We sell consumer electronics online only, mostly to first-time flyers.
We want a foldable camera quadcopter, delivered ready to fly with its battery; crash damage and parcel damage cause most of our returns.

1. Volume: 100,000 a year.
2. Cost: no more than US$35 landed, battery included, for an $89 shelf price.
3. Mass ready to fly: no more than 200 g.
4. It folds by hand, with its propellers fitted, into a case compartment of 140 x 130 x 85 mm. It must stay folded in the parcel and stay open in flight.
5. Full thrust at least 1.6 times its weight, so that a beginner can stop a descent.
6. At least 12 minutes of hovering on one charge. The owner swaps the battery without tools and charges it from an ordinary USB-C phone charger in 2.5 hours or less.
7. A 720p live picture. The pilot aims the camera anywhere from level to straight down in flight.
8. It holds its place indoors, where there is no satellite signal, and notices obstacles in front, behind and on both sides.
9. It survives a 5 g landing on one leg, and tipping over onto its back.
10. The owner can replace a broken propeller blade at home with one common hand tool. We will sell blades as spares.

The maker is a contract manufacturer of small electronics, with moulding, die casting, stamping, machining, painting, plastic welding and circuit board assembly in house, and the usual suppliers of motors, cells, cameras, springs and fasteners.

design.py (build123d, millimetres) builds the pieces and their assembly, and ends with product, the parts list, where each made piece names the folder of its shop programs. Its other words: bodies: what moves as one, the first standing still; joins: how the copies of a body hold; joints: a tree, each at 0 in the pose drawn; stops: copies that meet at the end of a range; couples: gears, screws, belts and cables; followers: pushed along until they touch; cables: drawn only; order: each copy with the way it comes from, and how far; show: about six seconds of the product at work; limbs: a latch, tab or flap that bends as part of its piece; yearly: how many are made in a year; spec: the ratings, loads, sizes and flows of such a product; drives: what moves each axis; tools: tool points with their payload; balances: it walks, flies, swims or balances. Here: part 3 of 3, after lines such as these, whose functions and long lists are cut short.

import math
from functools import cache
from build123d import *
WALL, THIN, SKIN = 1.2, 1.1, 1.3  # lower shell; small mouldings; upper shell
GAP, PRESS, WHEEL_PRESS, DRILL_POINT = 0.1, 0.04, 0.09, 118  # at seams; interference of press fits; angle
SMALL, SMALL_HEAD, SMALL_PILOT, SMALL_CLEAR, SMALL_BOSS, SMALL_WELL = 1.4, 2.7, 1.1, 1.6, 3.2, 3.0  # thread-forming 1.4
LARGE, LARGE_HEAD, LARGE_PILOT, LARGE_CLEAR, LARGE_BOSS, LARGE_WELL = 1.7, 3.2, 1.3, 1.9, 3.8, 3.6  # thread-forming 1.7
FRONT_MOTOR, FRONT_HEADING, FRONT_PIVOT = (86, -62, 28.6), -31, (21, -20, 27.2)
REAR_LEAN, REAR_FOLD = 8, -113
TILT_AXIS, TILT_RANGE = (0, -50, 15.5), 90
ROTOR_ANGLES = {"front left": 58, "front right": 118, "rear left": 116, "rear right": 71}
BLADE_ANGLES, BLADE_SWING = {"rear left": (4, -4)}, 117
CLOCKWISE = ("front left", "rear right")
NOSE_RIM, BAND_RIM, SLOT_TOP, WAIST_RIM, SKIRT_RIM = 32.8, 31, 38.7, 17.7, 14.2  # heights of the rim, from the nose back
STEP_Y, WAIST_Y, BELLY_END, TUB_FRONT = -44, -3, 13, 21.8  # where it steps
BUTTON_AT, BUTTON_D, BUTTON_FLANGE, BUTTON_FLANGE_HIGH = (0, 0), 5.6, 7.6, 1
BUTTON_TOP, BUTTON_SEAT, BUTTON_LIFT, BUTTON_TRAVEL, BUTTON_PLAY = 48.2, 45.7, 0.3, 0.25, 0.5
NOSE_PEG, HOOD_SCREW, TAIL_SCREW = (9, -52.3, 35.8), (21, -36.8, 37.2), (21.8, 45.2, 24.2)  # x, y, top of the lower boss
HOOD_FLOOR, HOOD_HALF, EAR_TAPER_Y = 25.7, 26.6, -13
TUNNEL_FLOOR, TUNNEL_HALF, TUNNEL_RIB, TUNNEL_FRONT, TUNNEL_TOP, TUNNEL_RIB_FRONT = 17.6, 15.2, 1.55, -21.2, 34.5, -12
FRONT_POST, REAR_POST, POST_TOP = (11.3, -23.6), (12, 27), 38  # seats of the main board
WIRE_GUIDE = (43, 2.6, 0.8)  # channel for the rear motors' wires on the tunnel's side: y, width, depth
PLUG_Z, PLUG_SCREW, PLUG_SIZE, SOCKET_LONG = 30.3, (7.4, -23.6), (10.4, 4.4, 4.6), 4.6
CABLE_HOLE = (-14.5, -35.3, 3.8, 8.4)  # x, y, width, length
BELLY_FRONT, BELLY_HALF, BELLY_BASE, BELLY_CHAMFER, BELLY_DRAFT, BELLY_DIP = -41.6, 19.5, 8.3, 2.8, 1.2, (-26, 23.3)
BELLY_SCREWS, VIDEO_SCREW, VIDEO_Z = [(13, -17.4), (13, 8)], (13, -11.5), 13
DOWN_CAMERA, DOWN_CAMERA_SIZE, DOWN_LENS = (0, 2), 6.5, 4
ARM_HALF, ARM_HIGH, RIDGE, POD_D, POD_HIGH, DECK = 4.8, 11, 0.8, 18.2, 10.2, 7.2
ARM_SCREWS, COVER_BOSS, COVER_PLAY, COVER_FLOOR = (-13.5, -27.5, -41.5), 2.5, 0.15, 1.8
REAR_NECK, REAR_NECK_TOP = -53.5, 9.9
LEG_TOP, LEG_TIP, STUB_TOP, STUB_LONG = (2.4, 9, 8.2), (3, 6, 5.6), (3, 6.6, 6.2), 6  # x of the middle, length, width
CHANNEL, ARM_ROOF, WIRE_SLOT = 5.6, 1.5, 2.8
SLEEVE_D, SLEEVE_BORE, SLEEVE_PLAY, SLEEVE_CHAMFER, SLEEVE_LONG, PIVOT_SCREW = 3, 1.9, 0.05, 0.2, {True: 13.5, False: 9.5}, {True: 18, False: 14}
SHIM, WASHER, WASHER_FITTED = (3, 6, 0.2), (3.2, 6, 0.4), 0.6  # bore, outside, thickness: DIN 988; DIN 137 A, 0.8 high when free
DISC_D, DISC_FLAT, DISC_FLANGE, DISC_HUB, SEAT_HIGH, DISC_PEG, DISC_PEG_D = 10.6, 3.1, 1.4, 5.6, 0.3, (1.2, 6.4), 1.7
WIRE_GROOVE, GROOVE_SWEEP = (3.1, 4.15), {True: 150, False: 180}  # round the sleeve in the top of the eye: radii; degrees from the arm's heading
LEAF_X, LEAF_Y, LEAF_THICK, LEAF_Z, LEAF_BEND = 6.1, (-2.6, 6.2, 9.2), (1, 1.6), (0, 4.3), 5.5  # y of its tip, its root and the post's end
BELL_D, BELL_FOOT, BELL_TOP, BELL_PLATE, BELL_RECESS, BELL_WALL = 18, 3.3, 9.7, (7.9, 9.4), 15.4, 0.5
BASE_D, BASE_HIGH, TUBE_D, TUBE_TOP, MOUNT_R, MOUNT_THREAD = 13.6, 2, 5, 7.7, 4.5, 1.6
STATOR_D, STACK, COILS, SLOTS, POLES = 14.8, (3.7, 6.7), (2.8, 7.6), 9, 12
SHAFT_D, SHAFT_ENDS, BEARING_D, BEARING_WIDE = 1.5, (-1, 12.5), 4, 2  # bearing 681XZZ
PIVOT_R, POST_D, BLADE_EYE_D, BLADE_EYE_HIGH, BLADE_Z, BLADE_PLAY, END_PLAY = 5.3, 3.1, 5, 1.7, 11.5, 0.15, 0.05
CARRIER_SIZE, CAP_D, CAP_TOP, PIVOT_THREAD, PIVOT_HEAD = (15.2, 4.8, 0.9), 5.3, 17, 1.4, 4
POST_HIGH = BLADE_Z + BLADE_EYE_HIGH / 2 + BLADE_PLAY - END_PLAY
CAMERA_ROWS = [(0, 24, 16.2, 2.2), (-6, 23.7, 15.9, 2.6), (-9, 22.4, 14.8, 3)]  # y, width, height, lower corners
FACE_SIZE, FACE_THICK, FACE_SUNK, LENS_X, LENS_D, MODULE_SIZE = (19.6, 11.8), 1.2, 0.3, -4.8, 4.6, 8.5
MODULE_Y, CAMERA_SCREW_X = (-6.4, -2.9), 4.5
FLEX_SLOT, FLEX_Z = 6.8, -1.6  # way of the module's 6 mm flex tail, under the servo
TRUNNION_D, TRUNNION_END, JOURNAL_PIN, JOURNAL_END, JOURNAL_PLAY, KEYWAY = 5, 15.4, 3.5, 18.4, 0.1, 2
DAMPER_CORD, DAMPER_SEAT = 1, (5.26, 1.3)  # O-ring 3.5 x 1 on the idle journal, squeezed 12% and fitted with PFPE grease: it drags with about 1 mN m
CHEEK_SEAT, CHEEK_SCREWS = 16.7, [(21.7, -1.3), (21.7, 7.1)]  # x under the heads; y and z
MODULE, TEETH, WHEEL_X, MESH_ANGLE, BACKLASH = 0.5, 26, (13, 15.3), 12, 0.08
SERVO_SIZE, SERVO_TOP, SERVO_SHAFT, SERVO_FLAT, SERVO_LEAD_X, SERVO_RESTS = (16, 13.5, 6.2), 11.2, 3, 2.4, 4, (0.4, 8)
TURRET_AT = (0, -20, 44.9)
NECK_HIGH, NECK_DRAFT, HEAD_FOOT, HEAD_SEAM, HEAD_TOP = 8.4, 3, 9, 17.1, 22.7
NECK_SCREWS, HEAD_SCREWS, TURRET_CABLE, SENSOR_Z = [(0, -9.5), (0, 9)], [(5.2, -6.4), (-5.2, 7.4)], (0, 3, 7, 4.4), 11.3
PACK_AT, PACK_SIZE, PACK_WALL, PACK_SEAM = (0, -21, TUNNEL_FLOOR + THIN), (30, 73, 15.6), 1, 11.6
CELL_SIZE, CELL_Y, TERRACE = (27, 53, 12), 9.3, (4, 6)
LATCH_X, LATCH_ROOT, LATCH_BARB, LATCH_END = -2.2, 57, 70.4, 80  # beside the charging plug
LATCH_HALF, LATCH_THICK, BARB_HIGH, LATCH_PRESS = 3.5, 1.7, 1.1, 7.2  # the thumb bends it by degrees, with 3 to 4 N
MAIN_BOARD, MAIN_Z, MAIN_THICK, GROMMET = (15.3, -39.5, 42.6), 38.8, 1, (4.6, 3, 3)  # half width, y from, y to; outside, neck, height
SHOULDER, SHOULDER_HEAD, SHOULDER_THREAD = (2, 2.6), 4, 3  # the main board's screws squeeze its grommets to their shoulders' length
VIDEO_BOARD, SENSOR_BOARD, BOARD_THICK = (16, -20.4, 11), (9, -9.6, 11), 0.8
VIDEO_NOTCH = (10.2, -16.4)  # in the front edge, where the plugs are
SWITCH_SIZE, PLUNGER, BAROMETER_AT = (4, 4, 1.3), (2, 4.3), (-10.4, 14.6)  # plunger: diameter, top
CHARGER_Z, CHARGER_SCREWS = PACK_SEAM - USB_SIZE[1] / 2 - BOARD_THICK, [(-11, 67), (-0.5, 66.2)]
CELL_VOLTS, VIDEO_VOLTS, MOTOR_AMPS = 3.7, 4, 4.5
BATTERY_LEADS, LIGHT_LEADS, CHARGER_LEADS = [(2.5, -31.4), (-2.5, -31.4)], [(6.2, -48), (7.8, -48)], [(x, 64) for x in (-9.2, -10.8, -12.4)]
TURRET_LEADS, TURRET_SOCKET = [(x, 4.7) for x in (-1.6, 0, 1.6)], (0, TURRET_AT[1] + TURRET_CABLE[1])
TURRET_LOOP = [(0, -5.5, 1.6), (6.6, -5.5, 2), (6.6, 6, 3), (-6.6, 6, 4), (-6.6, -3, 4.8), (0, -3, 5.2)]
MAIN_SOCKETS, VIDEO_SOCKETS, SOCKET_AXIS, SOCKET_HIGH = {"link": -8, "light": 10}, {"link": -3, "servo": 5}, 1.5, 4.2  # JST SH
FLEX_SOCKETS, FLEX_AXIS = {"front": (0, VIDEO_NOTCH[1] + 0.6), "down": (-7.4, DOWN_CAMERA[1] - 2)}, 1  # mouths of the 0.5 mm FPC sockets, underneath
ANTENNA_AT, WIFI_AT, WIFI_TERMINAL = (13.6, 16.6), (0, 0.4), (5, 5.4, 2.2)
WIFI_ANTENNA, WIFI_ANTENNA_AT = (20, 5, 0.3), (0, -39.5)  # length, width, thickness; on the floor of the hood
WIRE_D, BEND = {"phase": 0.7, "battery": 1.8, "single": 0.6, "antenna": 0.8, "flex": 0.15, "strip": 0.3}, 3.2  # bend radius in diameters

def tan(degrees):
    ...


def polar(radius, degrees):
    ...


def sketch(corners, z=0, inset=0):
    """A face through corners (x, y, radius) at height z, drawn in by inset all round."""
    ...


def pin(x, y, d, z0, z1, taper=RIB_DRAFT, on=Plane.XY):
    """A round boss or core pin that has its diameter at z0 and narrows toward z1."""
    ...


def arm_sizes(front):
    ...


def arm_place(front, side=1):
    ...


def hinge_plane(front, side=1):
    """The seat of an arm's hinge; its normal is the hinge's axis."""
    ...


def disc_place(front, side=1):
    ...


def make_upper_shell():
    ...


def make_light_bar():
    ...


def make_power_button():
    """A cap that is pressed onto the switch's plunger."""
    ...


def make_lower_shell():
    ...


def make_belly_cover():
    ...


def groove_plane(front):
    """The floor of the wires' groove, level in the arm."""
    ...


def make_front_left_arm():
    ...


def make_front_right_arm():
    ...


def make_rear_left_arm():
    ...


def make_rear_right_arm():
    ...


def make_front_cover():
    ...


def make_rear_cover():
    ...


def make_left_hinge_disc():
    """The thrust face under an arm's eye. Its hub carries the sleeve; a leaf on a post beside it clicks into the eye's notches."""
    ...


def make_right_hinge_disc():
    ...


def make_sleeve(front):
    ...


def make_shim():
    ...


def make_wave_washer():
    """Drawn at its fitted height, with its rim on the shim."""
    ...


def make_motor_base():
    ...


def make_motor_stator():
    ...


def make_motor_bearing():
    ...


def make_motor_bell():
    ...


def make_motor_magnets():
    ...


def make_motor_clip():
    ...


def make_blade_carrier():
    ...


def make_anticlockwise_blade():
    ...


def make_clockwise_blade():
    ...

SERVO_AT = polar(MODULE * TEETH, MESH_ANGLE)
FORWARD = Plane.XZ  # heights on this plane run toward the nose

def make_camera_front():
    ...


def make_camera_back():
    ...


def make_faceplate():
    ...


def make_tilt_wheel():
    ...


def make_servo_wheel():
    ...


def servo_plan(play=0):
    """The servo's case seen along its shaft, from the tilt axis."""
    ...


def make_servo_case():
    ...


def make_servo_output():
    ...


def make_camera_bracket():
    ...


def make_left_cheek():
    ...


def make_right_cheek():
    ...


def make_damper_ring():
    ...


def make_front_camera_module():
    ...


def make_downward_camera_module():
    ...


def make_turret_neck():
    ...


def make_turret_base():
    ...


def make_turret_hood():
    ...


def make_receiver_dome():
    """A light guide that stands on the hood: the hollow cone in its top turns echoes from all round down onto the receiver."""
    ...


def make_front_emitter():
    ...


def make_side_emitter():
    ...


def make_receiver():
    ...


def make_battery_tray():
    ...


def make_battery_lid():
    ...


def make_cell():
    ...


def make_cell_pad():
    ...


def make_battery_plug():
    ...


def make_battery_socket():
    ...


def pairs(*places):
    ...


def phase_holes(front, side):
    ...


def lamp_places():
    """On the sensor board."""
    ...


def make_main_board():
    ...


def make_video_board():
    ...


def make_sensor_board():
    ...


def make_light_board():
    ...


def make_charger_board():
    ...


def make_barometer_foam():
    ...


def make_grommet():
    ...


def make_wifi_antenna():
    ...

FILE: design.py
def make_switch_case():
    with BuildPart() as case:
        Box(*SWITCH_SIZE, align=(Align.CENTER, Align.CENTER, Align.MIN))
        with Locations((0, 0, SWITCH_SIZE[2])):
            Hole(PLUNGER[0] / 2 + 0.03, 0.4 + BUTTON_TRAVEL)
    return case.part


def make_switch_plunger():
    with BuildPart() as plunger:
        add(pin(0, 0, PLUNGER[0], SWITCH_SIZE[2] - 0.4, PLUNGER[1], 0))
    return plunger.part


# ------------------------------------------------------------------ screws
def build_screw(d, long, head, high, point, shoulder=None):
    with BuildPart() as screw:
        tip = [(0.15, -long), (d / 2, 0.8 * d - long)] if point else [(d / 2 - 0.2, -long), (d / 2, 0.2 - long)]
        neck = [(d / 2, -shoulder[1]), (shoulder[0] / 2, -shoulder[1]), (shoulder[0] / 2, 0)] if shoulder else [(d / 2, 0)]
        with BuildSketch(Plane.XZ):
            add(sketch([(0, -long), *tip, *neck, (head / 2, 0), (head / 2, high, 0.6 * high), (0, high)]))
        revolve(axis=Axis.Z)
        with BuildSketch(Plane.XY.offset(high)):  # cross recess
            Rectangle(head / 2, 0.35)
            Rectangle(0.35, head / 2)
        extrude(amount=-0.55 * high, mode=Mode.SUBTRACT)
    return screw.part


def make_small_screw(long):
    return build_screw(SMALL, long, SMALL_HEAD, 1.16, True)


def make_large_screw(long):
    return build_screw(LARGE, long, LARGE_HEAD, 1.41, True)


def make_shoulder_screw():
    return build_screw(SMALL, SHOULDER[1] + SHOULDER_THREAD, SHOULDER_HEAD, 1, True, SHOULDER)


def make_motor_screw():
    return build_screw(MOUNT_THREAD, 3, 3.2, 1.3, False)


def make_blade_screw():
    return build_screw(PIVOT_THREAD, 4.5, PIVOT_HEAD, 0.7, False)


# ------------------------------------------------------------------ places
ARMS = [("front left", True, 1), ("front right", True, -1), ("rear left", False, 1), ("rear right", False, -1)]
UP, DOWN, AHEAD, ASTERN, LEFT, RIGHT = [0, 0, 1], [0, 0, -1], [0, -1, 0], [0, 1, 0], [1, 0, 0], [-1, 0, 0]
FROM_BELOW = Rot(180, 0, 0)
TILT, TURRET, PACK = Pos(*TILT_AXIS), Pos(*TURRET_AT), Pos(*PACK_AT)
ON_MAIN = MAIN_Z + MAIN_THICK
arm_places = [arm_place(front, side) for _, front, side in ARMS]
motor_places = [place * Pos(0, 0, DECK) for place in arm_places]
rotor_places = [Pos(place.position) * Rot(0, 0, ROTOR_ANGLES[name]) for place, (name, _, _) in zip(motor_places, ARMS)]
disc_places = [disc_place(front, side) for _, front, side in ARMS]

blade_places = {name: [place * Rot(0, 0, turn) * Pos(PIVOT_R, 0, BLADE_Z) * Rot(0, 0, hang) for turn, hang in zip((0, 180), BLADE_ANGLES.get(name, (0, 0)))]
                for place, (name, _, _) in zip(rotor_places, ARMS)}
sensor_place = TURRET * Pos(0, 0, SENSOR_Z + BOARD_THICK)
front_emitter_place, *emitter_places = [sensor_place * place for place in lamp_places().values()]
grommet_places = [Pos(x, y, MAIN_Z + (MAIN_THICK - GROMMET[2]) / 2) for x, y in pairs(FRONT_POST, REAR_POST)]
antenna_place = Pos(*WIFI_ANTENNA_AT, HOOD_FLOOR + WALL)
sleeve_places = [place * Pos(0, 0, -WALL) for place in disc_places]
shim_places = [place * Pos(0, 0, arm_sizes(front)[5]) for place, (_, front, _) in zip(disc_places, ARMS)]
switch_place = Pos(*BUTTON_AT, ON_MAIN)

SCREWS = {
    "Screw 1.4x4": {
        **{f"{name} cover": [place * Pos(x, 0, COVER_BOSS - WALL) * FROM_BELOW for x in ARM_SCREWS] for place, (name, _, _) in zip(arm_places, ARMS)},
        **{f"{name} cheek": [TILT * Pos(side * CHEEK_SEAT, y, z) * Rot(0, 90 * side, 0) for y, z in CHEEK_SCREWS]
           for name, side in (("left", 1), ("right", -1))},
        "plug": [Pos(x, y, PLUG_Z + PLUG_SIZE[2] / 2) for x, y in pairs(PLUG_SCREW)],
        "camera": [TILT * Pos(CAMERA_SCREW_X, WALL, 0) * Rot(-90, 0, 0)],
        "neck": [TURRET * Pos(x, y, -WALL) * FROM_BELOW for x, y in NECK_SCREWS],
        "charger": [PACK * Pos(x, y, CHARGER_Z + BOARD_THICK) for x, y in CHARGER_SCREWS]},
    "Screw 1.4x8": {"head": [TURRET * Pos(x, y, NECK_HIGH - 0.7) * FROM_BELOW for x, y in HEAD_SCREWS]},
    "Screw 1.7x5": {
        "shell": [Pos(side * x, y, z - WALL) * FROM_BELOW for x, y, z in (HOOD_SCREW, TAIL_SCREW) for side in (1, -1)],
        "bracket": [Pos(x, y, HOOD_FLOOR - THIN) * FROM_BELOW for x, y in pairs(FRONT_POST)],
        "video board": [Pos(x, y, VIDEO_Z) * FROM_BELOW for x, y in pairs(VIDEO_SCREW)]},
    "Screw 1.7x6": {"belly": [Pos(x, y, VIDEO_Z - WALL) * FROM_BELOW for x, y in pairs(*BELLY_SCREWS)]},
    **{f"Screw 1.7x{PIVOT_SCREW[pair]}": {f"{name} pivot": [place * Pos(0, 0, -2 * WALL) * FROM_BELOW]
                                          for place, (name, front, _) in zip(disc_places, ARMS) if front == pair} for pair in (True, False)},
    "Shoulder screw": {"main board": [Pos(x, y, POST_TOP + SHOULDER[1]) for x, y in pairs(FRONT_POST, REAR_POST)]},
    "Motor screw": {f"{name} motor": [place * Pos(*polar(MOUNT_R, 120 * k), -THIN) * FROM_BELOW for k in range(3)]
                    for place, (name, _, _) in zip(motor_places, ARMS)},
    "Blade screw": {f"{name} blades": [place * Pos(0, 0, POST_HIGH - BLADE_Z) for place in blade_places[name]] for name, _, _ in ARMS},
}


def screw_places(size):
    return [place for places in SCREWS[size].values() for place in places]


def screws(role):
    """The names of the screws that hold this."""
    size = next(size for size, roles in SCREWS.items() if role in roles)
    return [f"{size}-{k}" for k, holds in enumerate((holds for holds, places in SCREWS[size].items() for _ in places), 1) if holds == role]


if __name__ == "__main__":
    front_cover, rear_cover, grommet, side_emitter = make_front_cover(), make_rear_cover(), make_grommet(), make_side_emitter()
    left_hinge_disc, right_hinge_disc = make_left_hinge_disc(), make_right_hinge_disc()
    motor_base, motor_stator, motor_bearing = make_motor_base(), make_motor_stator(), make_motor_bearing()
    motor_bell, motor_magnets, motor_clip = make_motor_bell(), make_motor_magnets(), make_motor_clip()
    carrier, clockwise_blade, anticlockwise_blade = make_blade_carrier(), make_clockwise_blade(), make_anticlockwise_blade()
    screw_14x4, screw_14x8, screw_17x5, screw_17x6 = make_small_screw(4), make_small_screw(8), make_large_screw(5), make_large_screw(6)
    shoulder_screw, motor_screw, blade_screw = make_shoulder_screw(), make_motor_screw(), make_blade_screw()
    front_sleeve, rear_sleeve, shim, wave_washer = make_sleeve(True), make_sleeve(False), make_shim(), make_wave_washer()
    screw_17x18, screw_17x14 = make_large_screw(PIVOT_SCREW[True]), make_large_screw(PIVOT_SCREW[False])
    assembly = Compound(children=[
        Location() * make_lower_shell(),  # Lower shell-1
        Location() * make_upper_shell(),  # Upper shell-1
        Location() * make_belly_cover(),  # Belly cover-1
        Location() * make_light_bar(),  # Light bar-1
        Pos(*BUTTON_AT, BUTTON_SEAT) * make_power_button(),  # Power button-1
        arm_places[0] * make_front_left_arm(),  # Front left arm-1
        arm_places[1] * make_front_right_arm(),  # Front right arm-1
        arm_places[2] * make_rear_left_arm(),  # Rear left arm-1
        arm_places[3] * make_rear_right_arm(),  # Rear right arm-1
        *[place * front_cover for place in arm_places[:2]],  # Front cover
        *[place * rear_cover for place in arm_places[2:]],  # Rear cover
        *[place * left_hinge_disc for place in disc_places[::2]],  # Left hinge disc
        *[place * right_hinge_disc for place in disc_places[1::2]],  # Right hinge disc
        *[place * front_sleeve for place in sleeve_places[:2]],  # Front sleeve
        *[place * rear_sleeve for place in sleeve_places[2:]],  # Rear sleeve
        *[place * shim for place in shim_places],  # Shim
        *[place * Pos(0, 0, SHIM[2]) * wave_washer for place in shim_places],  # Wave washer
        *[place * motor_base for place in motor_places],  # Motor base
        *[place * motor_stator for place in motor_places],  # Motor stator
        *[place * Pos(0, 0, z) * motor_bearing for place in motor_places for z in (0, TUBE_TOP - BEARING_WIDE)],  # Motor bearing
        *[place * motor_bell for place in rotor_places],  # Motor bell
        *[place * motor_magnets for place in rotor_places],  # Motor magnets
        *[place * motor_clip for place in rotor_places],  # Motor clip
        *[place * carrier for place in rotor_places],  # Blade carrier
        *[place * clockwise_blade for name, _, _ in ARMS if name in CLOCKWISE for place in blade_places[name]],  # Clockwise blade
        *[place * anticlockwise_blade for name, _, _ in ARMS if name not in CLOCKWISE for place in blade_places[name]],  # Anticlockwise blade
        TILT * make_camera_bracket(),  # Camera bracket-1
        TILT * make_left_cheek(),  # Left cheek-1
        TILT * make_right_cheek(),  # Right cheek-1
        TILT * Pos(-TRUNNION_END - GAP - DAMPER_SEAT[1] / 2, 0, 0) * Plane.YZ.location * make_damper_ring(),  # Damper ring-1
        TILT * make_camera_front(),  # Camera front-1
        TILT * make_camera_back(),  # Camera back-1
        TILT * Pos(0, CAMERA_ROWS[-1][0] + FACE_SUNK + FACE_THICK, 0) * FORWARD.location * make_faceplate(),  # Faceplate-1
        TILT * Pos(LENS_X, MODULE_Y[0], 0) * FORWARD.location * make_front_camera_module(),  # Front camera module-1
        TILT * Pos(WHEEL_X[0], 0, 0) * Plane.YZ.location * make_tilt_wheel(),  # Tilt wheel-1
        TILT * Pos(WHEEL_X[0], *SERVO_AT) * Plane.YZ.location * make_servo_wheel(),  # Servo wheel-1
        TILT * make_servo_case(),  # Servo case-1
        TILT * Pos(WHEEL_X[0], *SERVO_AT) * Plane.YZ.location * make_servo_output(),  # Servo output-1
        Pos(*DOWN_CAMERA, BELLY_BASE + THIN + GAP) * FROM_BELOW * make_downward_camera_module(),  # Downward camera module-1
        TURRET * make_turret_neck(),  # Turret neck-1
        TURRET * make_turret_base(),  # Turret base-1
        TURRET * make_turret_hood(),  # Turret hood-1
        TURRET * make_receiver_dome(),  # Receiver dome-1
        TURRET * Pos(0, 0, SENSOR_Z) * make_sensor_board(),  # Sensor board-1
        front_emitter_place * make_front_emitter(),  # Front emitter-1
        *[place * side_emitter for place in emitter_places],  # Side emitter
        sensor_place * make_receiver(),  # Receiver-1
        Pos(0, 0, MAIN_Z) * make_main_board(),  # Main board-1
        *[place * grommet for place in grommet_places],  # Grommet
        switch_place * make_switch_case(),  # Switch case-1
        switch_place * make_switch_plunger(),  # Switch plunger-1
        Pos(*BAROMETER_AT, ON_MAIN) * make_barometer_foam(),  # Barometer foam-1
        Pos(0, 0, VIDEO_Z) * make_video_board(),  # Video board-1
        antenna_place * make_wifi_antenna(),  # Wi-Fi antenna-1
        Pos(0, 0, NOSE_PEG[2]) * make_light_board(),  # Light board-1
        Pos(0, TUNNEL_FRONT, PLUG_Z) * make_battery_plug(),  # Battery plug-1
        PACK * make_battery_tray(),  # Battery tray-1
        PACK * make_battery_lid(),  # Battery lid-1
        PACK * Pos(0, CELL_Y, PACK_WALL) * make_cell(),  # Cell-1
        PACK * Pos(0, CELL_Y + CELL_SIZE[1] / 2 - 6, PACK_WALL + CELL_SIZE[2]) * make_cell_pad(),  # Cell pad-1
        PACK * Pos(0, 0, PACK_SEAM) * make_battery_socket(),  # Battery socket-1
        PACK * Pos(0, 0, CHARGER_Z) * make_charger_board(),  # Charger board-1
        *[place * screw_14x4 for place in screw_places("Screw 1.4x4")],  # Screw 1.4x4
        *[place * screw_14x8 for place in screw_places("Screw 1.4x8")],  # Screw 1.4x8
        *[place * screw_17x5 for place in screw_places("Screw 1.7x5")],  # Screw 1.7x5
        *[place * screw_17x6 for place in screw_places("Screw 1.7x6")],  # Screw 1.7x6
        *[place * screw_17x18 for place in screw_places("Screw 1.7x18")],  # Screw 1.7x18
        *[place * screw_17x14 for place in screw_places("Screw 1.7x14")],  # Screw 1.7x14
        *[place * shoulder_screw for place in screw_places("Shoulder screw")],  # Shoulder screw
        *[place * motor_screw for place in screw_places("Motor screw")],  # Motor screw
        *[place * blade_screw for place in screw_places("Blade screw")],  # Blade screw
    ])


# ------------------------------------------------------------------ the product
def xyz(vector):
    return [round(v, 3) for v in vector]


def spot(place, x=0, y=0, z=0):
    return xyz((place * Pos(x, y, z)).position)


def way(place, x=0, y=0, z=0):
    return xyz(((place * Pos(x, y, z)).position - place.position).normalized())


def made(name, material, finish):
    return {name: {"folder": name.lower().replace(" ", "_"), "material": material, "finish": finish}}


def bought(name, sold_as, material, finish, grams, **more):
    return {name: {"bought": sold_as, "material": material, "finish": finish, "grams": grams, **more}}


def thread(male, d, pitch, at, z0, z1):
    return {"male": male, "d": d, "pitch": pitch, "from": [*at, z0], "to": [*at, z1]}


GREY, BLACK, CHARCOAL = "#85878a paint", "#17181a plastic", "#38393c plastic"
MOTOR = "brushless outrunner motor 1503, 4300 KV, 3.7 V 4.5 A, shaft 1.5"
SERVO = "micro servo 1.7 g, 3.3 to 4.2 V, plastic gears 250:1, potentiometer, 0.007 N m"
SWITCH = "tactile switch 4 x 4 x 4.3, surface mount, 1.6 N"
pieces = {
    **made("Lower shell", "ABS", GREY), **made("Upper shell", "ABS", GREY), **made("Belly cover", "ABS", CHARCOAL),
    **made("Light bar", "PC", "#5ccfff plastic"), **made("Power button", "ABS", "#6f7174 plastic"),
    **{k: v for name, _, _ in ARMS for k, v in made(f"{name.capitalize()} arm", "ABS", GREY).items()},
    **made("Front cover", "ABS", GREY), **made("Rear cover", "ABS", GREY),
    **made("Left hinge disc", "acetal (POM)", BLACK), **made("Right hinge disc", "acetal (POM)", BLACK),
    **made("Blade carrier", "PA6-GF30", BLACK),
    **made("Clockwise blade", "PA6", "#222325 plastic"), **made("Anticlockwise blade", "PA6", "#222325 plastic"),
    **made("Camera bracket", "ABS", BLACK), **made("Left cheek", "ABS", "#26272b plastic"), **made("Right cheek", "ABS", "#26272b plastic"),
    **made("Camera front", "ABS", CHARCOAL), **made("Camera back", "ABS", CHARCOAL), **made("Faceplate", "acrylic", BLACK),
    **made("Tilt wheel", "acetal (POM)", BLACK), **made("Servo wheel", "PA6", BLACK),
    **made("Turret neck", "ABS", BLACK), **made("Turret base", "ABS", BLACK), **made("Turret hood", "ABS", BLACK),
    **made("Receiver dome", "PC", "#2a2b30 plastic"),  # dyed to pass only infrared
    **made("Battery tray", "ABS", "#6f7174 plastic"), **made("Battery lid", "ABS", "#6f7174 plastic"),
    **made("Cell pad", "foam", "black foam"), **made("Barometer foam", "foam", "black foam"),
    **{k: v for name in ("Main", "Video", "Sensor", "Light", "Charger") for k, v in made(f"{name} board", "FR4", "green").items()},
    **bought("Motor base", MOTOR, "aluminium 6061-T6", "black anodised", 0.7,
             threads=[thread(False, MOUNT_THREAD, 0.35, polar(MOUNT_R, 120 * k), 0, BASE_HIGH) for k in range(3)]),
    **bought("Motor stator", MOTOR, "copper on silicon steel", "#33231b paint", 3.2), **bought("Motor bearing", MOTOR, "bearing steel", "steel", 0.13),
    **bought("Motor bell", MOTOR, "steel", "satin chrome", 2.5,
             threads=[thread(False, PIVOT_THREAD, 0.3, (side * PIVOT_R, 0), *BELL_PLATE[::-1]) for side in (1, -1)]),
    **bought("Motor magnets", MOTOR, "NdFeB", "nickel", 1.1), **bought("Motor clip", MOTOR, "spring steel", "blackened steel", 0.012),
    **bought("Servo case", SERVO, "PC", "black plastic", 1.6), **bought("Servo output", SERVO, "acetal (POM)", "white plastic", 0.1),
    **{k: v for front, name in ((True, "Front"), (False, "Rear")) for k, v in bought(
        f"{name} sleeve", f"ground spacer sleeve {SLEEVE_D} x {SLEEVE_BORE} x {SLEEVE_LONG[front]}, stainless", "stainless steel 304", "steel",
        round(0.033 * SLEEVE_LONG[front], 2)).items()},
    **bought("Shim", "shim ring 3 x 6 x 0.2, DIN 988", "spring steel", "steel", 0.03),
    **bought("Wave washer", "wave spring washer DIN 137 A for M3, 3.2 x 6 x 0.4, free height 0.8, 75 N at 0.6", "spring steel", "blackened steel", 0.06),
    "Damper ring": {"bought": "ORING 3.5x1", "material": "silicone", "finish": "black rubber"},
    **bought("Front camera module", "camera module OV5640, 720p with JPEG encoder, 8-bit parallel, 2.8 and 1.5 V 0.15 A, 8.5 x 8.5, 24-way flex tail 75 long",
             "PC", "#14386e plastic", 0.7),
    **bought("Downward camera module", "camera module 480p for optical flow, USB, 3.3 V 0.06 A, 6.5 x 6.5, self-adhesive back, 6-way flex tail", "PC",
             "black plastic", 0.4),
    **bought("Front emitter", "infrared LED 3 mm TSAL4400, 940 nm, 1.3 V 0.03 W, long formed leads", "epoxy", "#2a2d3a plastic", 0.1),
    **bought("Side emitter", "infrared LED 3 mm TSAL4400, 940 nm, 1.3 V 0.03 W, short formed leads", "epoxy", "#2a2d3a plastic", 0.1),
    **bought("Receiver", "infrared receiver IRM-H638T, 38 kHz, 2.7 to 5.5 V, surface mount, top view, 5 x 4 x 4", "epoxy", "#2a2b30 plastic", 0.12),
    **bought("Switch case", SWITCH, "PA6", "steel", 0.06), **bought("Switch plunger", SWITCH, "PA6", "black plastic", 0.02),
    **bought("Wi-Fi antenna", "self-adhesive foil antenna 2.4 GHz, 20 x 5, with coaxial lead and plug", "copper on polyimide", "black plastic", 0.15),
    **bought("Grommet", "silicone damping grommet 4.6 x 3 for a 3 mm hole", "silicone", "blue rubber", 0.04),
    **bought("Cell", "lithium polymer pouch cell 122757, 3.7 V, 1800 mAh, 15 C, with protection board and 68k thermistor", "foil pouch, lithium polymer",
             "silver foil", 35),
    **bought("Battery plug", "battery blade plug, 2 poles, 20 A, with screw ears", "PA6", "black plastic", 0.7),
    **bought("Battery socket", "battery blade socket, 2 poles, 20 A, flanged, sprung contacts", "PA6", "black plastic", 0.6),
    **{size: {"bought": size.replace("Screw", "TAPPING"), "finish": "blackened steel"} for size in SCREWS if size.startswith("Screw")},
    **bought("Shoulder screw", "thread-forming shoulder screw 1.4 x 3, shoulder 2 x 2.6, head 4, cross recess", "steel", "blackened steel", 0.17,
             threads=[thread(True, SMALL, -0.45, (0, 0), -SHOULDER[1], -SHOULDER[1] - SHOULDER_THREAD)]),
    "Motor screw": {"bought": "ISO7045 M1.6x3", "finish": "blackened steel"},  # bought with a patch of thread lock
    **bought("Blade screw", "wafer head screw M1.4 x 4.5, head 4, cross recess, with thread lock", "steel", "blackened steel", 0.1,
             threads=[thread(True, PIVOT_THREAD, 0.3, (0, 0), 0, -4.5)]),
}

camera = ["Camera front-1", "Camera back-1", "Faceplate-1", "Front camera module-1", "Tilt wheel-1", *screws("camera")]
battery = ["Battery tray-1", "Battery lid-1", "Cell-1", "Cell pad-1", "Battery socket-1", "Charger board-1", *screws("charger")]
eyes = ["Front emitter-1", "Side emitter-1", "Side emitter-2", "Side emitter-3", "Receiver-1"]
bodies = {"fuselage": ["Lower shell-1"], "camera": camera, "servo wheel": ["Servo wheel-1", "Servo output-1"], "battery": battery,
          "button": ["Power button-1", "Switch plunger-1"]}
joins = [["Battery lid-1", "Battery tray-1", "weld"],  # ultrasonic; the seam is drawn as welded, without the ridge that melts
         # these stick by adhesive film
         ["Faceplate-1", "Camera front-1", "glue"], ["Cell-1", "Battery tray-1", "glue"], ["Cell pad-1", "Cell-1", "glue"],
         ["Wi-Fi antenna-1", "Lower shell-1", "glue"], ["Downward camera module-1", "Video board-1", "glue"], ["Servo case-1", "Camera bracket-1", "glue"],
         ["Barometer foam-1", "Upper shell-1", "glue"],  # by its upper face; the bare, open-cell face lies on the barometer
         ["Light bar-1", "Upper shell-1", "glue"], ["Receiver dome-1", "Turret hood-1", "glue"],
         ["Tilt wheel-1", "Camera front-1", "press"], ["Servo wheel-1", "Servo output-1", "press"], ["Power button-1", "Switch plunger-1", "press"],
         ["Switch case-1", "Main board-1", "solder"],
         *([eye, "Sensor board-1", "solder"] for eye in eyes)]
joints, stops, limbs, followers, drives, arm_steps, pivot_steps, rotor_steps = [], [], [], [], [], [], [], []
FOLDED_BLADES = {}
for k, (name, front, side) in enumerate(ARMS, 1):
    arm, cover = f"{name.capitalize()} arm-1", f"{'Front' if front else 'Rear'} cover-{1 if side > 0 else 2}"
    disc = f"{'Left' if side > 0 else 'Right'} hinge disc-{1 if front else 2}"
    sleeve = f"{'Front' if front else 'Rear'} sleeve-{1 if side > 0 else 2}"
    joins.append([sleeve, disc, "press"])
    stator = [f"Motor base-{k}", f"Motor stator-{k}", f"Motor bearing-{2 * k - 1}", f"Motor bearing-{2 * k}"]
    bell = [f"Motor bell-{k}", f"Motor magnets-{k}", f"Motor clip-{k}"]
    blades = [f"{'Clockwise' if name in CLOCKWISE else 'Anticlockwise'} blade-{n + 2 * (not front)}" for n in (1, 2)]
    hinge, fold = hinge_plane(front, side), arm_sizes(front)[4]
    bodies[f"{name} arm"] = [arm, cover, *stator, *screws(f"{name} cover"), *screws(f"{name} motor")]
    bodies[f"{name} rotor"] = [*bell, f"Blade carrier-{k}", *screws(f"{name} blades")]
    joints += [{"name": f"{name} fold", "type": "hinge", "on": "fuselage", "moves": f"{name} arm", "at": xyz(hinge.origin),
                "axis": xyz(hinge.z_dir * math.copysign(1, side * fold)),
                "range": [0, abs(fold)], "holds_by": [disc, arm], "lifted": True},
               {"name": f"{name} rotor", "type": "hinge", "on": f"{name} arm", "moves": f"{name} rotor", "at": spot(motor_places[k - 1]), "axis": UP}]
    hangs = BLADE_ANGLES.get(name, (0, 0))
    for n, (blade, place, hang) in enumerate(zip(blades, blade_places[name], hangs), 1):
        swing = [-BLADE_SWING - hang, BLADE_SWING - hang]
        bodies[f"{name} blade {n}"] = [blade]
        joints.append({"name": f"{name} blade {n}", "type": "hinge", "on": f"{name} rotor", "moves": f"{name} blade {n}", "at": spot(place), "axis": UP,
                       "range": swing, "holds_by": "load"})  # spinning flings a blade out and holds it straight; at rest it swings freely
        stops += [{"joint": f"{name} blade {n}", "at": at, "between": [blade, f"Blade carrier-{k}"]} for at in swing]
    # For folding, both blades are laid side by side: the front pair along its arm, the rear pair trailing square to it.
    heading = arm_sizes(front)[1] + (180 if front else 90)
    turn = ((heading if side > 0 else 180 - heading) - 90 - ROTOR_ANGLES[name] + 180) % 360 - 180
    FOLDED_BLADES[name] = {f"{name} rotor": turn, f"{name} blade 1": 90 - hangs[0], f"{name} blade 2": -90 - hangs[1]}
    shell = "Upper shell-1" if front else "Lower shell-1"
    stops += [{"joint": f"{name} fold", "at": at, "between": [arm, shell]} for at in (0, abs(fold))]
    leaf_root = LEAF_Y[1] - 1.2
    y0, y1 = sorted((side * (LEAF_Y[0] - 2), side * leaf_root))
    limbs.append({"name": f"{name} click", "of": disc, "box": [[DISC_FLAT + GAP, y0, -GAP], [LEAF_X + 2, y1, LEAF_Z[1] + GAP]], "range": [0, LEAF_BEND],
                  "at": spot(disc_places[k - 1], LEAF_X + LEAF_THICK[1] / 2, side * leaf_root, sum(LEAF_Z) / 2), "axis": xyz(hinge.z_dir * side)})
    followers.append({"joint": f"{name} click", "between": [f"{name} click", arm], "toward": -1})
    # 2.2 mN m an ampere. Hovering takes 3.8 mN m at 6,900 rpm; at 9,500 rpm and 7.3 mN m the four rotors lift 1.9 times the weight.
    drives.append({"joint": f"{name} rotor", "by": [f"Motor stator-{k}", f"Motor bell-{k}"], "rated": 0.006, "peak": 0.009, "speed": 9500 * 6})
    arm_steps += [{"group": f"{name} arm",
                   "steps": [{"put": [arm]}, {"put": [*stator, *bell], "from": UP, "travel": 15}, {"put": screws(f"{name} motor"), "from": DOWN, "travel": 12},
                             {"put": [cover], "from": DOWN, "travel": 10}, {"put": screws(f"{name} cover"), "from": DOWN, "travel": 8}]},
                  {"put": [disc], "from": UP, "travel": 25},
                  *({"put": [copy], "from": xyz(hinge.z_dir), "travel": 25} for copy in (sleeve, f"@{name} arm", f"Shim-{k}", f"Wave washer-{k}"))]
    pivot_steps.append({"put": screws(f"{name} pivot"), "from": xyz(-hinge.z_dir), "travel": 22})
    rotor_steps += [{"put": [f"Blade carrier-{k}"], "from": UP, "travel": 10}, {"put": blades, "from": UP, "travel": 10},
                    {"put": screws(f"{name} blades"), "from": UP, "travel": 10}]
for joint in joints:
    if joint["name"].endswith("fold"):
        name = joint["name"][:-5]
        rear = name.replace("front", "rear")
        joint["after"] = {**FOLDED_BLADES[name], **({**FOLDED_BLADES[rear], f"{rear} fold": abs(REAR_FOLD)} if rear != name else {})}

joints += [{"name": "camera tilt", "type": "hinge", "on": "fuselage", "moves": "camera", "at": list(TILT_AXIS), "axis": LEFT, "range": [0, TILT_RANGE]},
           {"name": "servo", "type": "hinge", "on": "fuselage", "moves": "servo wheel", "at": spot(TILT, 0, *SERVO_AT), "axis": LEFT},
           {"name": "battery", "type": "slide", "on": "fuselage", "moves": "battery", "at": list(PACK_AT), "axis": ASTERN, "range": [0, 80], "comes_out": True,
            "after": {"latch": LATCH_PRESS}, "holds_by": ["Battery lid-1", "Upper shell-1"]},
           {"name": "power key", "type": "slide", "on": "fuselage", "moves": "button", "at": [*BUTTON_AT, BUTTON_SEAT], "axis": DOWN,
            "range": [0, BUTTON_TRAVEL], "holds_by": ["Switch plunger-1", "Switch case-1"]}]
limbs.append({"name": "latch", "of": "Battery lid-1",
              "box": [[LATCH_X - LATCH_HALF - 0.4, LATCH_ROOT + 0.5, PACK_SIZE[2] - LATCH_THICK - 0.2],
                      [LATCH_X + LATCH_HALF + 0.4, LATCH_END + 1, PACK_SIZE[2] + 2]],
              "at": spot(PACK, LATCH_X, LATCH_ROOT + 0.5, PACK_SIZE[2] - LATCH_THICK / 2), "axis": RIGHT, "range": [0, LATCH_PRESS]})
drives.append({"joint": "camera tilt", "by": ["Servo case-1", "Servo output-1"], "rated": 0.003, "peak": 0.007, "speed": 45})

order = [
    {"put": ["Lower shell-1"]}, {"put": ["Wi-Fi antenna-1"], "from": UP, "travel": 10}, *arm_steps,
    {"put": ["Battery plug-1"], "from": UP, "travel": 15}, {"put": screws("plug"), "from": UP, "travel": 10},
    {"group": "main board", "steps": [{"put": ["Main board-1"]}, {"put": ["Switch case-1", "Switch plunger-1"], "from": UP, "travel": 5},
                                      {"put": ["Power button-1"], "from": UP, "travel": 5},
                                      {"put": [f"Grommet-{k}" for k in range(1, 5)], "from": UP, "travel": 5}]},
    {"put": ["@main board"], "from": UP, "travel": 10}, {"put": screws("main board"), "from": UP, "travel": 10},
    {"put": ["Light board-1"], "from": UP, "travel": 10},
    {"group": "sensor board", "steps": [{"put": ["Sensor board-1"]}, {"put": eyes, "from": UP, "travel": 8}]},
    {"group": "turret", "steps": [{"put": ["Turret hood-1"]}, {"put": ["Receiver dome-1"], "from": UP, "travel": 8},
                                  {"put": ["@sensor board"], "from": DOWN, "travel": 18},
                                  {"put": ["Turret base-1"], "from": DOWN, "travel": 12}, {"put": ["Turret neck-1"], "from": DOWN, "travel": 5},
                                  {"put": screws("head"), "from": DOWN, "travel": 18}]},
    {"group": "top", "steps": [{"put": ["Upper shell-1"]}, {"put": ["@turret"], "from": UP, "travel": 8}, {"put": screws("neck"), "from": DOWN, "travel": 35},
                               {"put": ["Light bar-1"], "path": [[0, 2.6, 0], [0, 0, -15]]}, {"put": ["Barometer foam-1"], "from": DOWN, "travel": 35}]},
    {"put": ["@top"], "from": UP, "travel": 35}, {"put": screws("shell"), "from": DOWN, "travel": 22}, *pivot_steps,
    {"group": "camera", "steps": [{"put": ["Camera front-1"]}, {"put": ["Faceplate-1"], "from": AHEAD, "travel": 5},
                                  {"put": ["Front camera module-1"], "from": ASTERN, "travel": 12},
                                  {"put": ["Camera back-1"], "from": ASTERN, "travel": 8}, {"put": screws("camera"), "from": ASTERN, "travel": 14},
                                  {"put": ["Tilt wheel-1"], "from": LEFT, "travel": 8}]},
    {"group": "gimbal", "steps": [{"put": ["Camera bracket-1"]}, {"put": ["Servo case-1", "Servo output-1"], "from": DOWN, "travel": 14},
                                  {"put": ["Right cheek-1"], "from": RIGHT, "travel": 8}, {"put": screws("right cheek"), "from": RIGHT, "travel": 8},
                                  {"put": ["Damper ring-1"], "from": LEFT, "travel": 4},  # with PFPE grease on it and in its seat
                                  {"put": ["@camera"], "from": LEFT, "travel": 40}, {"put": ["Servo wheel-1"], "from": LEFT, "travel": 6},
                                  {"put": ["Left cheek-1"], "from": LEFT, "travel": 8}, {"put": screws("left cheek"), "from": LEFT, "travel": 8}]},
    {"put": ["@gimbal"], "from": DOWN, "travel": 25}, {"put": screws("bracket"), "from": DOWN, "travel": 20},
    {"group": "video board", "steps": [{"put": ["Video board-1"]}, {"put": ["Downward camera module-1"], "from": DOWN, "travel": 5}]},
    {"put": ["@video board"], "from": DOWN, "travel": 15}, {"put": screws("video board"), "from": DOWN, "travel": 12},  # its leads are plugged in now
    {"put": ["Belly cover-1"], "from": DOWN, "travel": 25}, {"put": screws("belly"), "from": DOWN, "travel": 12},
    *rotor_steps,
    {"group": "battery", "steps": [{"put": ["Battery tray-1"]}, {"put": ["Cell-1"], "from": UP, "travel": 14},
                                   {"put": ["Battery socket-1"], "from": UP, "travel": 8}, {"put": ["Charger board-1"], "from": UP, "travel": 8},
                                   {"put": screws("charger"), "from": UP, "travel": 8}, {"put": ["Cell pad-1"], "from": UP, "travel": 5},
                                   {"put": ["Battery lid-1"], "from": UP, "travel": 8}]},
    {"put": ["@battery"], "from": ASTERN, "travel": 80},
]


def cable(kind, colour, *runs):
    """A cable through the corners of each run (body, corners), every corner rounded."""
    d, corners = WIRE_D[kind], [(body, Vector(corner)) for body, run in runs for corner in run]
    ways = [(b - a).normalized() for (_, a), (_, b) in zip(corners, corners[1:])]
    through = [[corners[0][0], xyz(corners[0][1]), xyz(ways[0])]]
    for (before, _), (body, corner), come, go in zip(corners, corners[1:], ways, ways[1:]):
        leg = d * max(BEND * tan(come.get_angle(go) / 2), 1)
        through += [[before, xyz(corner - come * leg), xyz(come)], [body, xyz(corner + go * leg), xyz(go)]]
    return {"d": d, "finish": f"{colour} plastic", "through": [*through, [corners[-1][0], xyz(corners[-1][1]), xyz(ways[-1])]]}


def loom(kind, colours, *runs):
    """Cores side by side along each run (body, step from core to core, corners)."""
    return [cable(kind, colour, *((body, [Vector(corner) + Vector(step) * (k - (len(colours) - 1) / 2) for corner in corners]) for body, step, corners in runs))
            for k, colour in enumerate(colours)]


def phase_wire(name, front, side, k):
    """From the stator down through the deck, along the arm beside its bosses, up into the eye's groove and round the sleeve,
    then in a slack loop, which takes the fold, over the main board's edge."""
    place, floor = arm_place(front), groove_plane(front)
    across_arm, lane, over_board = (k - 1) * 0.75, (SMALL_BOSS + CHANNEL) / 4, ON_MAIN + 2.7
    arm = [(-MOUNT_R - 0.4, across_arm, DECK + COILS[0]), (-MOUNT_R - 0.4, across_arm, 3.4 + 0.75 * k), (ARM_SCREWS[0] + 2.6, lane, 3.4 + 0.75 * k),
           (ARM_SCREWS[2] - 2, lane, 5.8 + 0.75 * k)]
    arm += [(-60, across_arm, 5.6)] if front else [(REAR_NECK + 2, across_arm, 6.9), (REAR_NECK - 3, across_arm, 6.6), (REAR_NECK - 9, across_arm, 3.4 + 0.7 * k)]
    radius, level, sweep = sum(WIRE_GROOVE) / 2 + 0.1, (2.2 if front else 0.4) + 0.7 * k, GROOVE_SWEEP[front]
    groove = [(7.5, -1.9 if front else -0.7, level - 2.2), (*polar(radius + 0.3, -5), level - 1.2), *((*polar(radius + 0.2, a), level) for a in range(35, sweep - 40, 40)),
              (*polar(radius, sweep - 10 - 12 * k), level + 0.2), (*polar(radius + 0.3, sweep - 12 * k), 7.6 if front else 4.6)]
    arm = [(place * Pos(corner)).position for corner in (*arm, *(floor.from_local_coords(corner) for corner in groove))]
    hole, gap, guide = phase_holes(front, 1)[k], TUNNEL_HALF + TUNNEL_RIB + 0.35, WIRE_GUIDE[0] + across_arm
    if front:
        body = [(gap - 1.4, FRONT_PIVOT[1] + 5 + 0.75 * k, over_board + 0.8), (gap - 4.5, hole[1] + 2, over_board + 0.8)]
    else:
        body = [(gap + 1.8, guide - 5, arm[-1].Z + 0.2), (gap, guide, arm[-1].Z + 1.6), (gap - 0.2, guide, over_board + 0.5)]
    handed = lambda corners: [(side * x, y, z) for x, y, z in corners]
    return cable("phase", ("black", "red", "white")[k], (f"{name} arm", handed(arm)), ("fuselage", handed([*body, (*hole, over_board), (*hole, ON_MAIN)])))


def on_pack(*corners):
    return "battery", [spot(PACK, *corner) for corner in corners]


# Supply rails
#   VBAT   3.7 V from the pack (1,800 mAh, 27 A), 7 A hovering and 19 A at most: nickel strips, blade plug, two 18 AWG leads to the main board's planes.
#          It feeds the four drivers, the light (90 mA) and VIDEO. The cell's own board cuts off a short circuit, over- and undervoltage, and heat.
#   VIDEO  4 V from a step-up converter on the main board, which holds it while full throttle pulls the cell down to 2.8 V; switched by a transistor,
#          0.65 A at most, on the four-core link: the video board and the tilt servo (0.1 A).
#   +3V3   a 0.6 A regulator on the main board (controller, sensors, radio, turret: 0.1 A), and one on the video board (Wi-Fi, cameras: 0.55 A),
#          from which the front camera takes 2.8 and 1.5 V.
#   +5V    USB-C on the pack's switch-mode charger: 1 A, a little over two hours, on two 26 AWG leads. A third lead reads the cell's thermistor.
# Motors and sensors
#   Each rotor: its own sensorless driver on the main board (six transistors, 4.5 A, held off by resistors until their controller runs),
#   and three 26 AWG wires through the arm and its eye, soldered into the board from above. No brake, encoder or fan.
#   Tilt servo: pulses and supply from the video board on three cores; its potentiometer is inside it.
#   Front camera: a 24-way flex tail to the Wi-Fi module's parallel camera port. Downward camera: a 6-way flex tail to its USB port.
#   Both run at once; the optical flow goes to the flight controller on the link. No two sockets of a board take the same plug.
#   Turret: three wires to the main board's upright socket. Light board: two wires to a switched socket. A wire antenna for the radio, a foil one for Wi-Fi.
# Stop: the power key, the transmitter's stop command, a stall or a lost signal shuts off all four drivers. Only pulling the pack cuts VBAT.
# The signal leads end in keyed JST SH plugs, and are drawn up to their sockets without them
POLE_STEP, PLUG_LEVEL, VIDEO_LEVEL, VIDEO_EDGE = (1, 0, 0), ON_MAIN + SOCKET_AXIS, VIDEO_Z + BOARD_THICK + SOCKET_AXIS, VIDEO_NOTCH[1] + 0.8

TILT_Y, TILT_Z, TERRACE_TOP, FLEX_LEVEL = TILT_AXIS[1], TILT_AXIS[2], PACK_WALL + TERRACE[1], VIDEO_Z - FLEX_AXIS
SERVO_REAR, OVER_CELL = TILT_Y + servo_plan()[1][0], PACK_WALL + CELL_SIZE[2] + 0.45
link, light, wifi = MAIN_SOCKETS["link"], MAIN_SOCKETS["light"], Vector(WIFI_AT) + Vector(WIFI_TERMINAL) + Vector(0, 0, VIDEO_Z + BOARD_THICK)
cables = [
    *(phase_wire(name, front, side, k) for name, front, side in ARMS for k in range(3)),
    *(cable("battery", colour, ("fuselage", [(x, TUNNEL_FRONT - PLUG_SIZE[1], PLUG_Z), (x, y, PLUG_Z), (x, y, MAIN_Z)]))
      for (x, y), colour in zip(BATTERY_LEADS, ("red", "black"))),
    *(cable("single", colour, ("fuselage", [(x, y, NOSE_PEG[2] + BOARD_THICK), (x, y, PLUG_LEVEL), (light + pole, MAIN_BOARD[1] + 0.8, PLUG_LEVEL)]))
      for (x, y), pole, colour in zip(LIGHT_LEADS, (-0.5, 0.5), ("red", "black"))),
    *loom("single", ("red", "yellow", "black"),  # a loop in the turret's neck lets the upper shell be lifted far enough to unplug it
          ("fuselage", POLE_STEP, [(*TURRET_SOCKET, ON_MAIN + SOCKET_HIGH), spot(TURRET, *TURRET_CABLE[:2], 2)]),
          ("fuselage", (0, 0, 0.65), [spot(TURRET, *corner) for corner in TURRET_LOOP]),
          ("fuselage", (TURRET_LEADS[-1][0], 0, 0), [spot(TURRET, *TURRET_CABLE[:2], 5.6), spot(TURRET, *TURRET_LEADS[1], SENSOR_Z)])),
    *loom("single", ("red", "black", "white", "green"),
          ("fuselage", POLE_STEP, [(link, MAIN_BOARD[1] + 0.8, PLUG_LEVEL), (link, STEP_Y - 1, PLUG_LEVEL), (link, STEP_Y - 1, NOSE_PEG[2])]),
          ("fuselage", (0.7, 0, 0), [(CABLE_HOLE[0] + 0.4, CABLE_HOLE[1], z) for z in (NOSE_RIM, TILT_Z + 5)]),
          ("fuselage", (0.6, -0.4, 0), [(link - 0.6, SERVO_REAR - 4, TILT_Z + 5), (link - 0.6, SERVO_REAR + 3, TILT_Z + 5),  # slack for plugging it in
                                        (VIDEO_SOCKETS["link"], SERVO_REAR + 3.4, TILT_Z + 5)]),
          ("fuselage", POLE_STEP, [(VIDEO_SOCKETS["link"], SERVO_REAR + 3.4, VIDEO_LEVEL), (VIDEO_SOCKETS["link"], VIDEO_EDGE, VIDEO_LEVEL)])),
    *loom("single", ("brown", "red", "orange"),  # with a loop, for plugging it in
          ("fuselage", (0.65, 0, 0), [(SERVO_LEAD_X, SERVO_REAR, TILT_Z + 1.5), (SERVO_LEAD_X, SERVO_REAR + 3.2, TILT_Z + 1.5)]),
          ("fuselage", (0, 0.65, 0), [(x, SERVO_REAR + 3.2, z) for x, z in ((SERVO_LEAD_X, 22), (13, 22), (13, VIDEO_LEVEL))]),
          ("fuselage", POLE_STEP, [(VIDEO_SOCKETS["servo"], SERVO_REAR + 4.4, VIDEO_LEVEL), (VIDEO_SOCKETS["servo"], VIDEO_EDGE, VIDEO_LEVEL)])),
    cable("flex", "amber", ("camera", [(LENS_X, TILT_Y + MODULE_Y[1], TILT_Z - 0.6), (LENS_X, TILT_Y - 1, TILT_Z - 0.6)]),
          ("fuselage", [(LENS_X, TILT_Y + 4, TILT_Z + FLEX_Z), (LENS_X, SERVO_REAR - 1, TILT_Z + FLEX_Z),  # a fold takes the tilt, and the plugging in
                        (LENS_X, SERVO_REAR - 1, FLEX_LEVEL + 0.4), (LENS_X, SERVO_REAR - 9, FLEX_LEVEL + 0.4), (LENS_X, SERVO_REAR - 9, FLEX_LEVEL - 1.4),
                        (FLEX_SOCKETS["front"][0] - 3, SERVO_REAR + 1, FLEX_LEVEL - 1.4), (FLEX_SOCKETS["front"][0], VIDEO_EDGE - 4, FLEX_LEVEL),
                        (*FLEX_SOCKETS["front"], FLEX_LEVEL)])),
    cable("flex", "amber", ("fuselage", [(-DOWN_CAMERA_SIZE / 2, DOWN_CAMERA[1] - 1, VIDEO_Z - 0.4), (*FLEX_SOCKETS["down"], FLEX_LEVEL)])),
    cable("antenna", "grey", ("fuselage", [(*ANTENNA_AT, ON_MAIN), (*ANTENNA_AT, ON_MAIN + 4.6), (0, MAIN_BOARD[2] - 2, ON_MAIN + 4.6)])),
    cable("antenna", "black", ("fuselage", [spot(antenna_place, -1, 0, WIFI_ANTENNA[2] + 0.6), (CABLE_HOLE[0] + 4, WIFI_ANTENNA_AT[1], HOOD_FLOOR + 4),
                                            (CABLE_HOLE[0], CABLE_HOLE[1] - 2.6, HOOD_FLOOR + 4), (CABLE_HOLE[0], CABLE_HOLE[1] - 2.6, TILT_Z + 1.4),
                                            (link - 1.4, SERVO_REAR - 6, TILT_Z + 1.4), (link - 1.4, wifi.Y - 6, TILT_Z + 1.4), wifi + Vector(0, 0, 0.6)])),
    *(cable("strip", "silver", on_pack((x, CELL_Y - 1.5, TERRACE_TOP), (x, CELL_Y - 1.5, PACK_SEAM), (x, SOCKET_LONG, PACK_SEAM))) for x, _ in BATTERY_LEADS),
    *(cable("phase", colour, on_pack((0.9 * x, CELL_Y - 2.5, TERRACE_TOP), (0.9 * x, CELL_Y - 2.5, OVER_CELL), (x, y, OVER_CELL), (x, y, CHARGER_Z + BOARD_THICK)))
      for (x, y), colour in zip(CHARGER_LEADS, ("red", "black", "white"))),
]


def spin(turns):
    return {f"{name} rotor": 360 * turns * (-1 if name in CLOCKWISE else 1) for name, _, _ in ARMS}


def folds(front, share):
    return {f"{name} fold": share * abs(arm_sizes(front)[4]) for name, is_front, _ in ARMS if is_front == front}


STOWED = {joint: value for arm in FOLDED_BLADES.values() for joint, value in arm.items()}
TUCK = 65  # degrees that lay the rear blades along the folded aircraft
tucked, untucked = ({f"{name} rotor": STOWED[f"{name} rotor"] + side * turn for name, front, side in ARMS if not front} for turn in (TUCK, 0))
show = [
    {"move": STOWED, "seconds": 0.5}, {"move": folds(False, 1), "seconds": 0.6}, {"move": folds(True, 1), "seconds": 0.6}, {"move": tucked, "seconds": 0.3},
    {"move": untucked, "seconds": 0.3}, {"move": folds(True, 0), "seconds": 0.6}, {"move": folds(False, 0), "seconds": 0.6},
    {"move": dict.fromkeys(STOWED, 0), "seconds": 0.4},
    {"move": {"power key": BUTTON_TRAVEL}, "seconds": 0.2}, {"move": {"power key": 0}, "light": True, "seconds": 0.2},
    {"move": {**spin(5), "camera tilt": TILT_RANGE}, "seconds": 1.5, "steady": True},
    {"move": {**spin(10), "camera tilt": 0}, "seconds": 1.5, "steady": True},
]

product = {
    "name": "Folding camera quadcopter",
    "yearly": 100000,
    "pieces": pieces,
    "bodies": bodies,
    "joins": joins,
    "joints": joints,
    "stops": stops,
    "limbs": limbs,
    "followers": followers,
    "couples": [{"follows": "servo", "drive": "camera tilt", "ratio": -1, "between": ["Servo wheel-1", "Tilt wheel-1"]}],  # the servo leads
    "drives": drives,
    "tools": [{"on": "Camera front-1", "at": spot(TILT, LENS_X, CAMERA_ROWS[-1][0], 0), "payload_kg": 0}],
    "balances": True,
    "cables": cables,
    "order": order,
    "show": show,
    "spec": {"grams": 165, "size": [None, None, 70], "volts": CELL_VOLTS,
             # full thrust, and a landing at 5 g on one leg
             "loads": [*({"on": f"Motor base-{k}", "newtons": 0.8, "way": UP} for k in range(1, 5)),
                       {"on": "Front cover-1", "newtons": 8.5, "way": UP, "at": spot(arm_places[0], LEG_TIP[0], 0, -FRONT_MOTOR[2])}]},
}
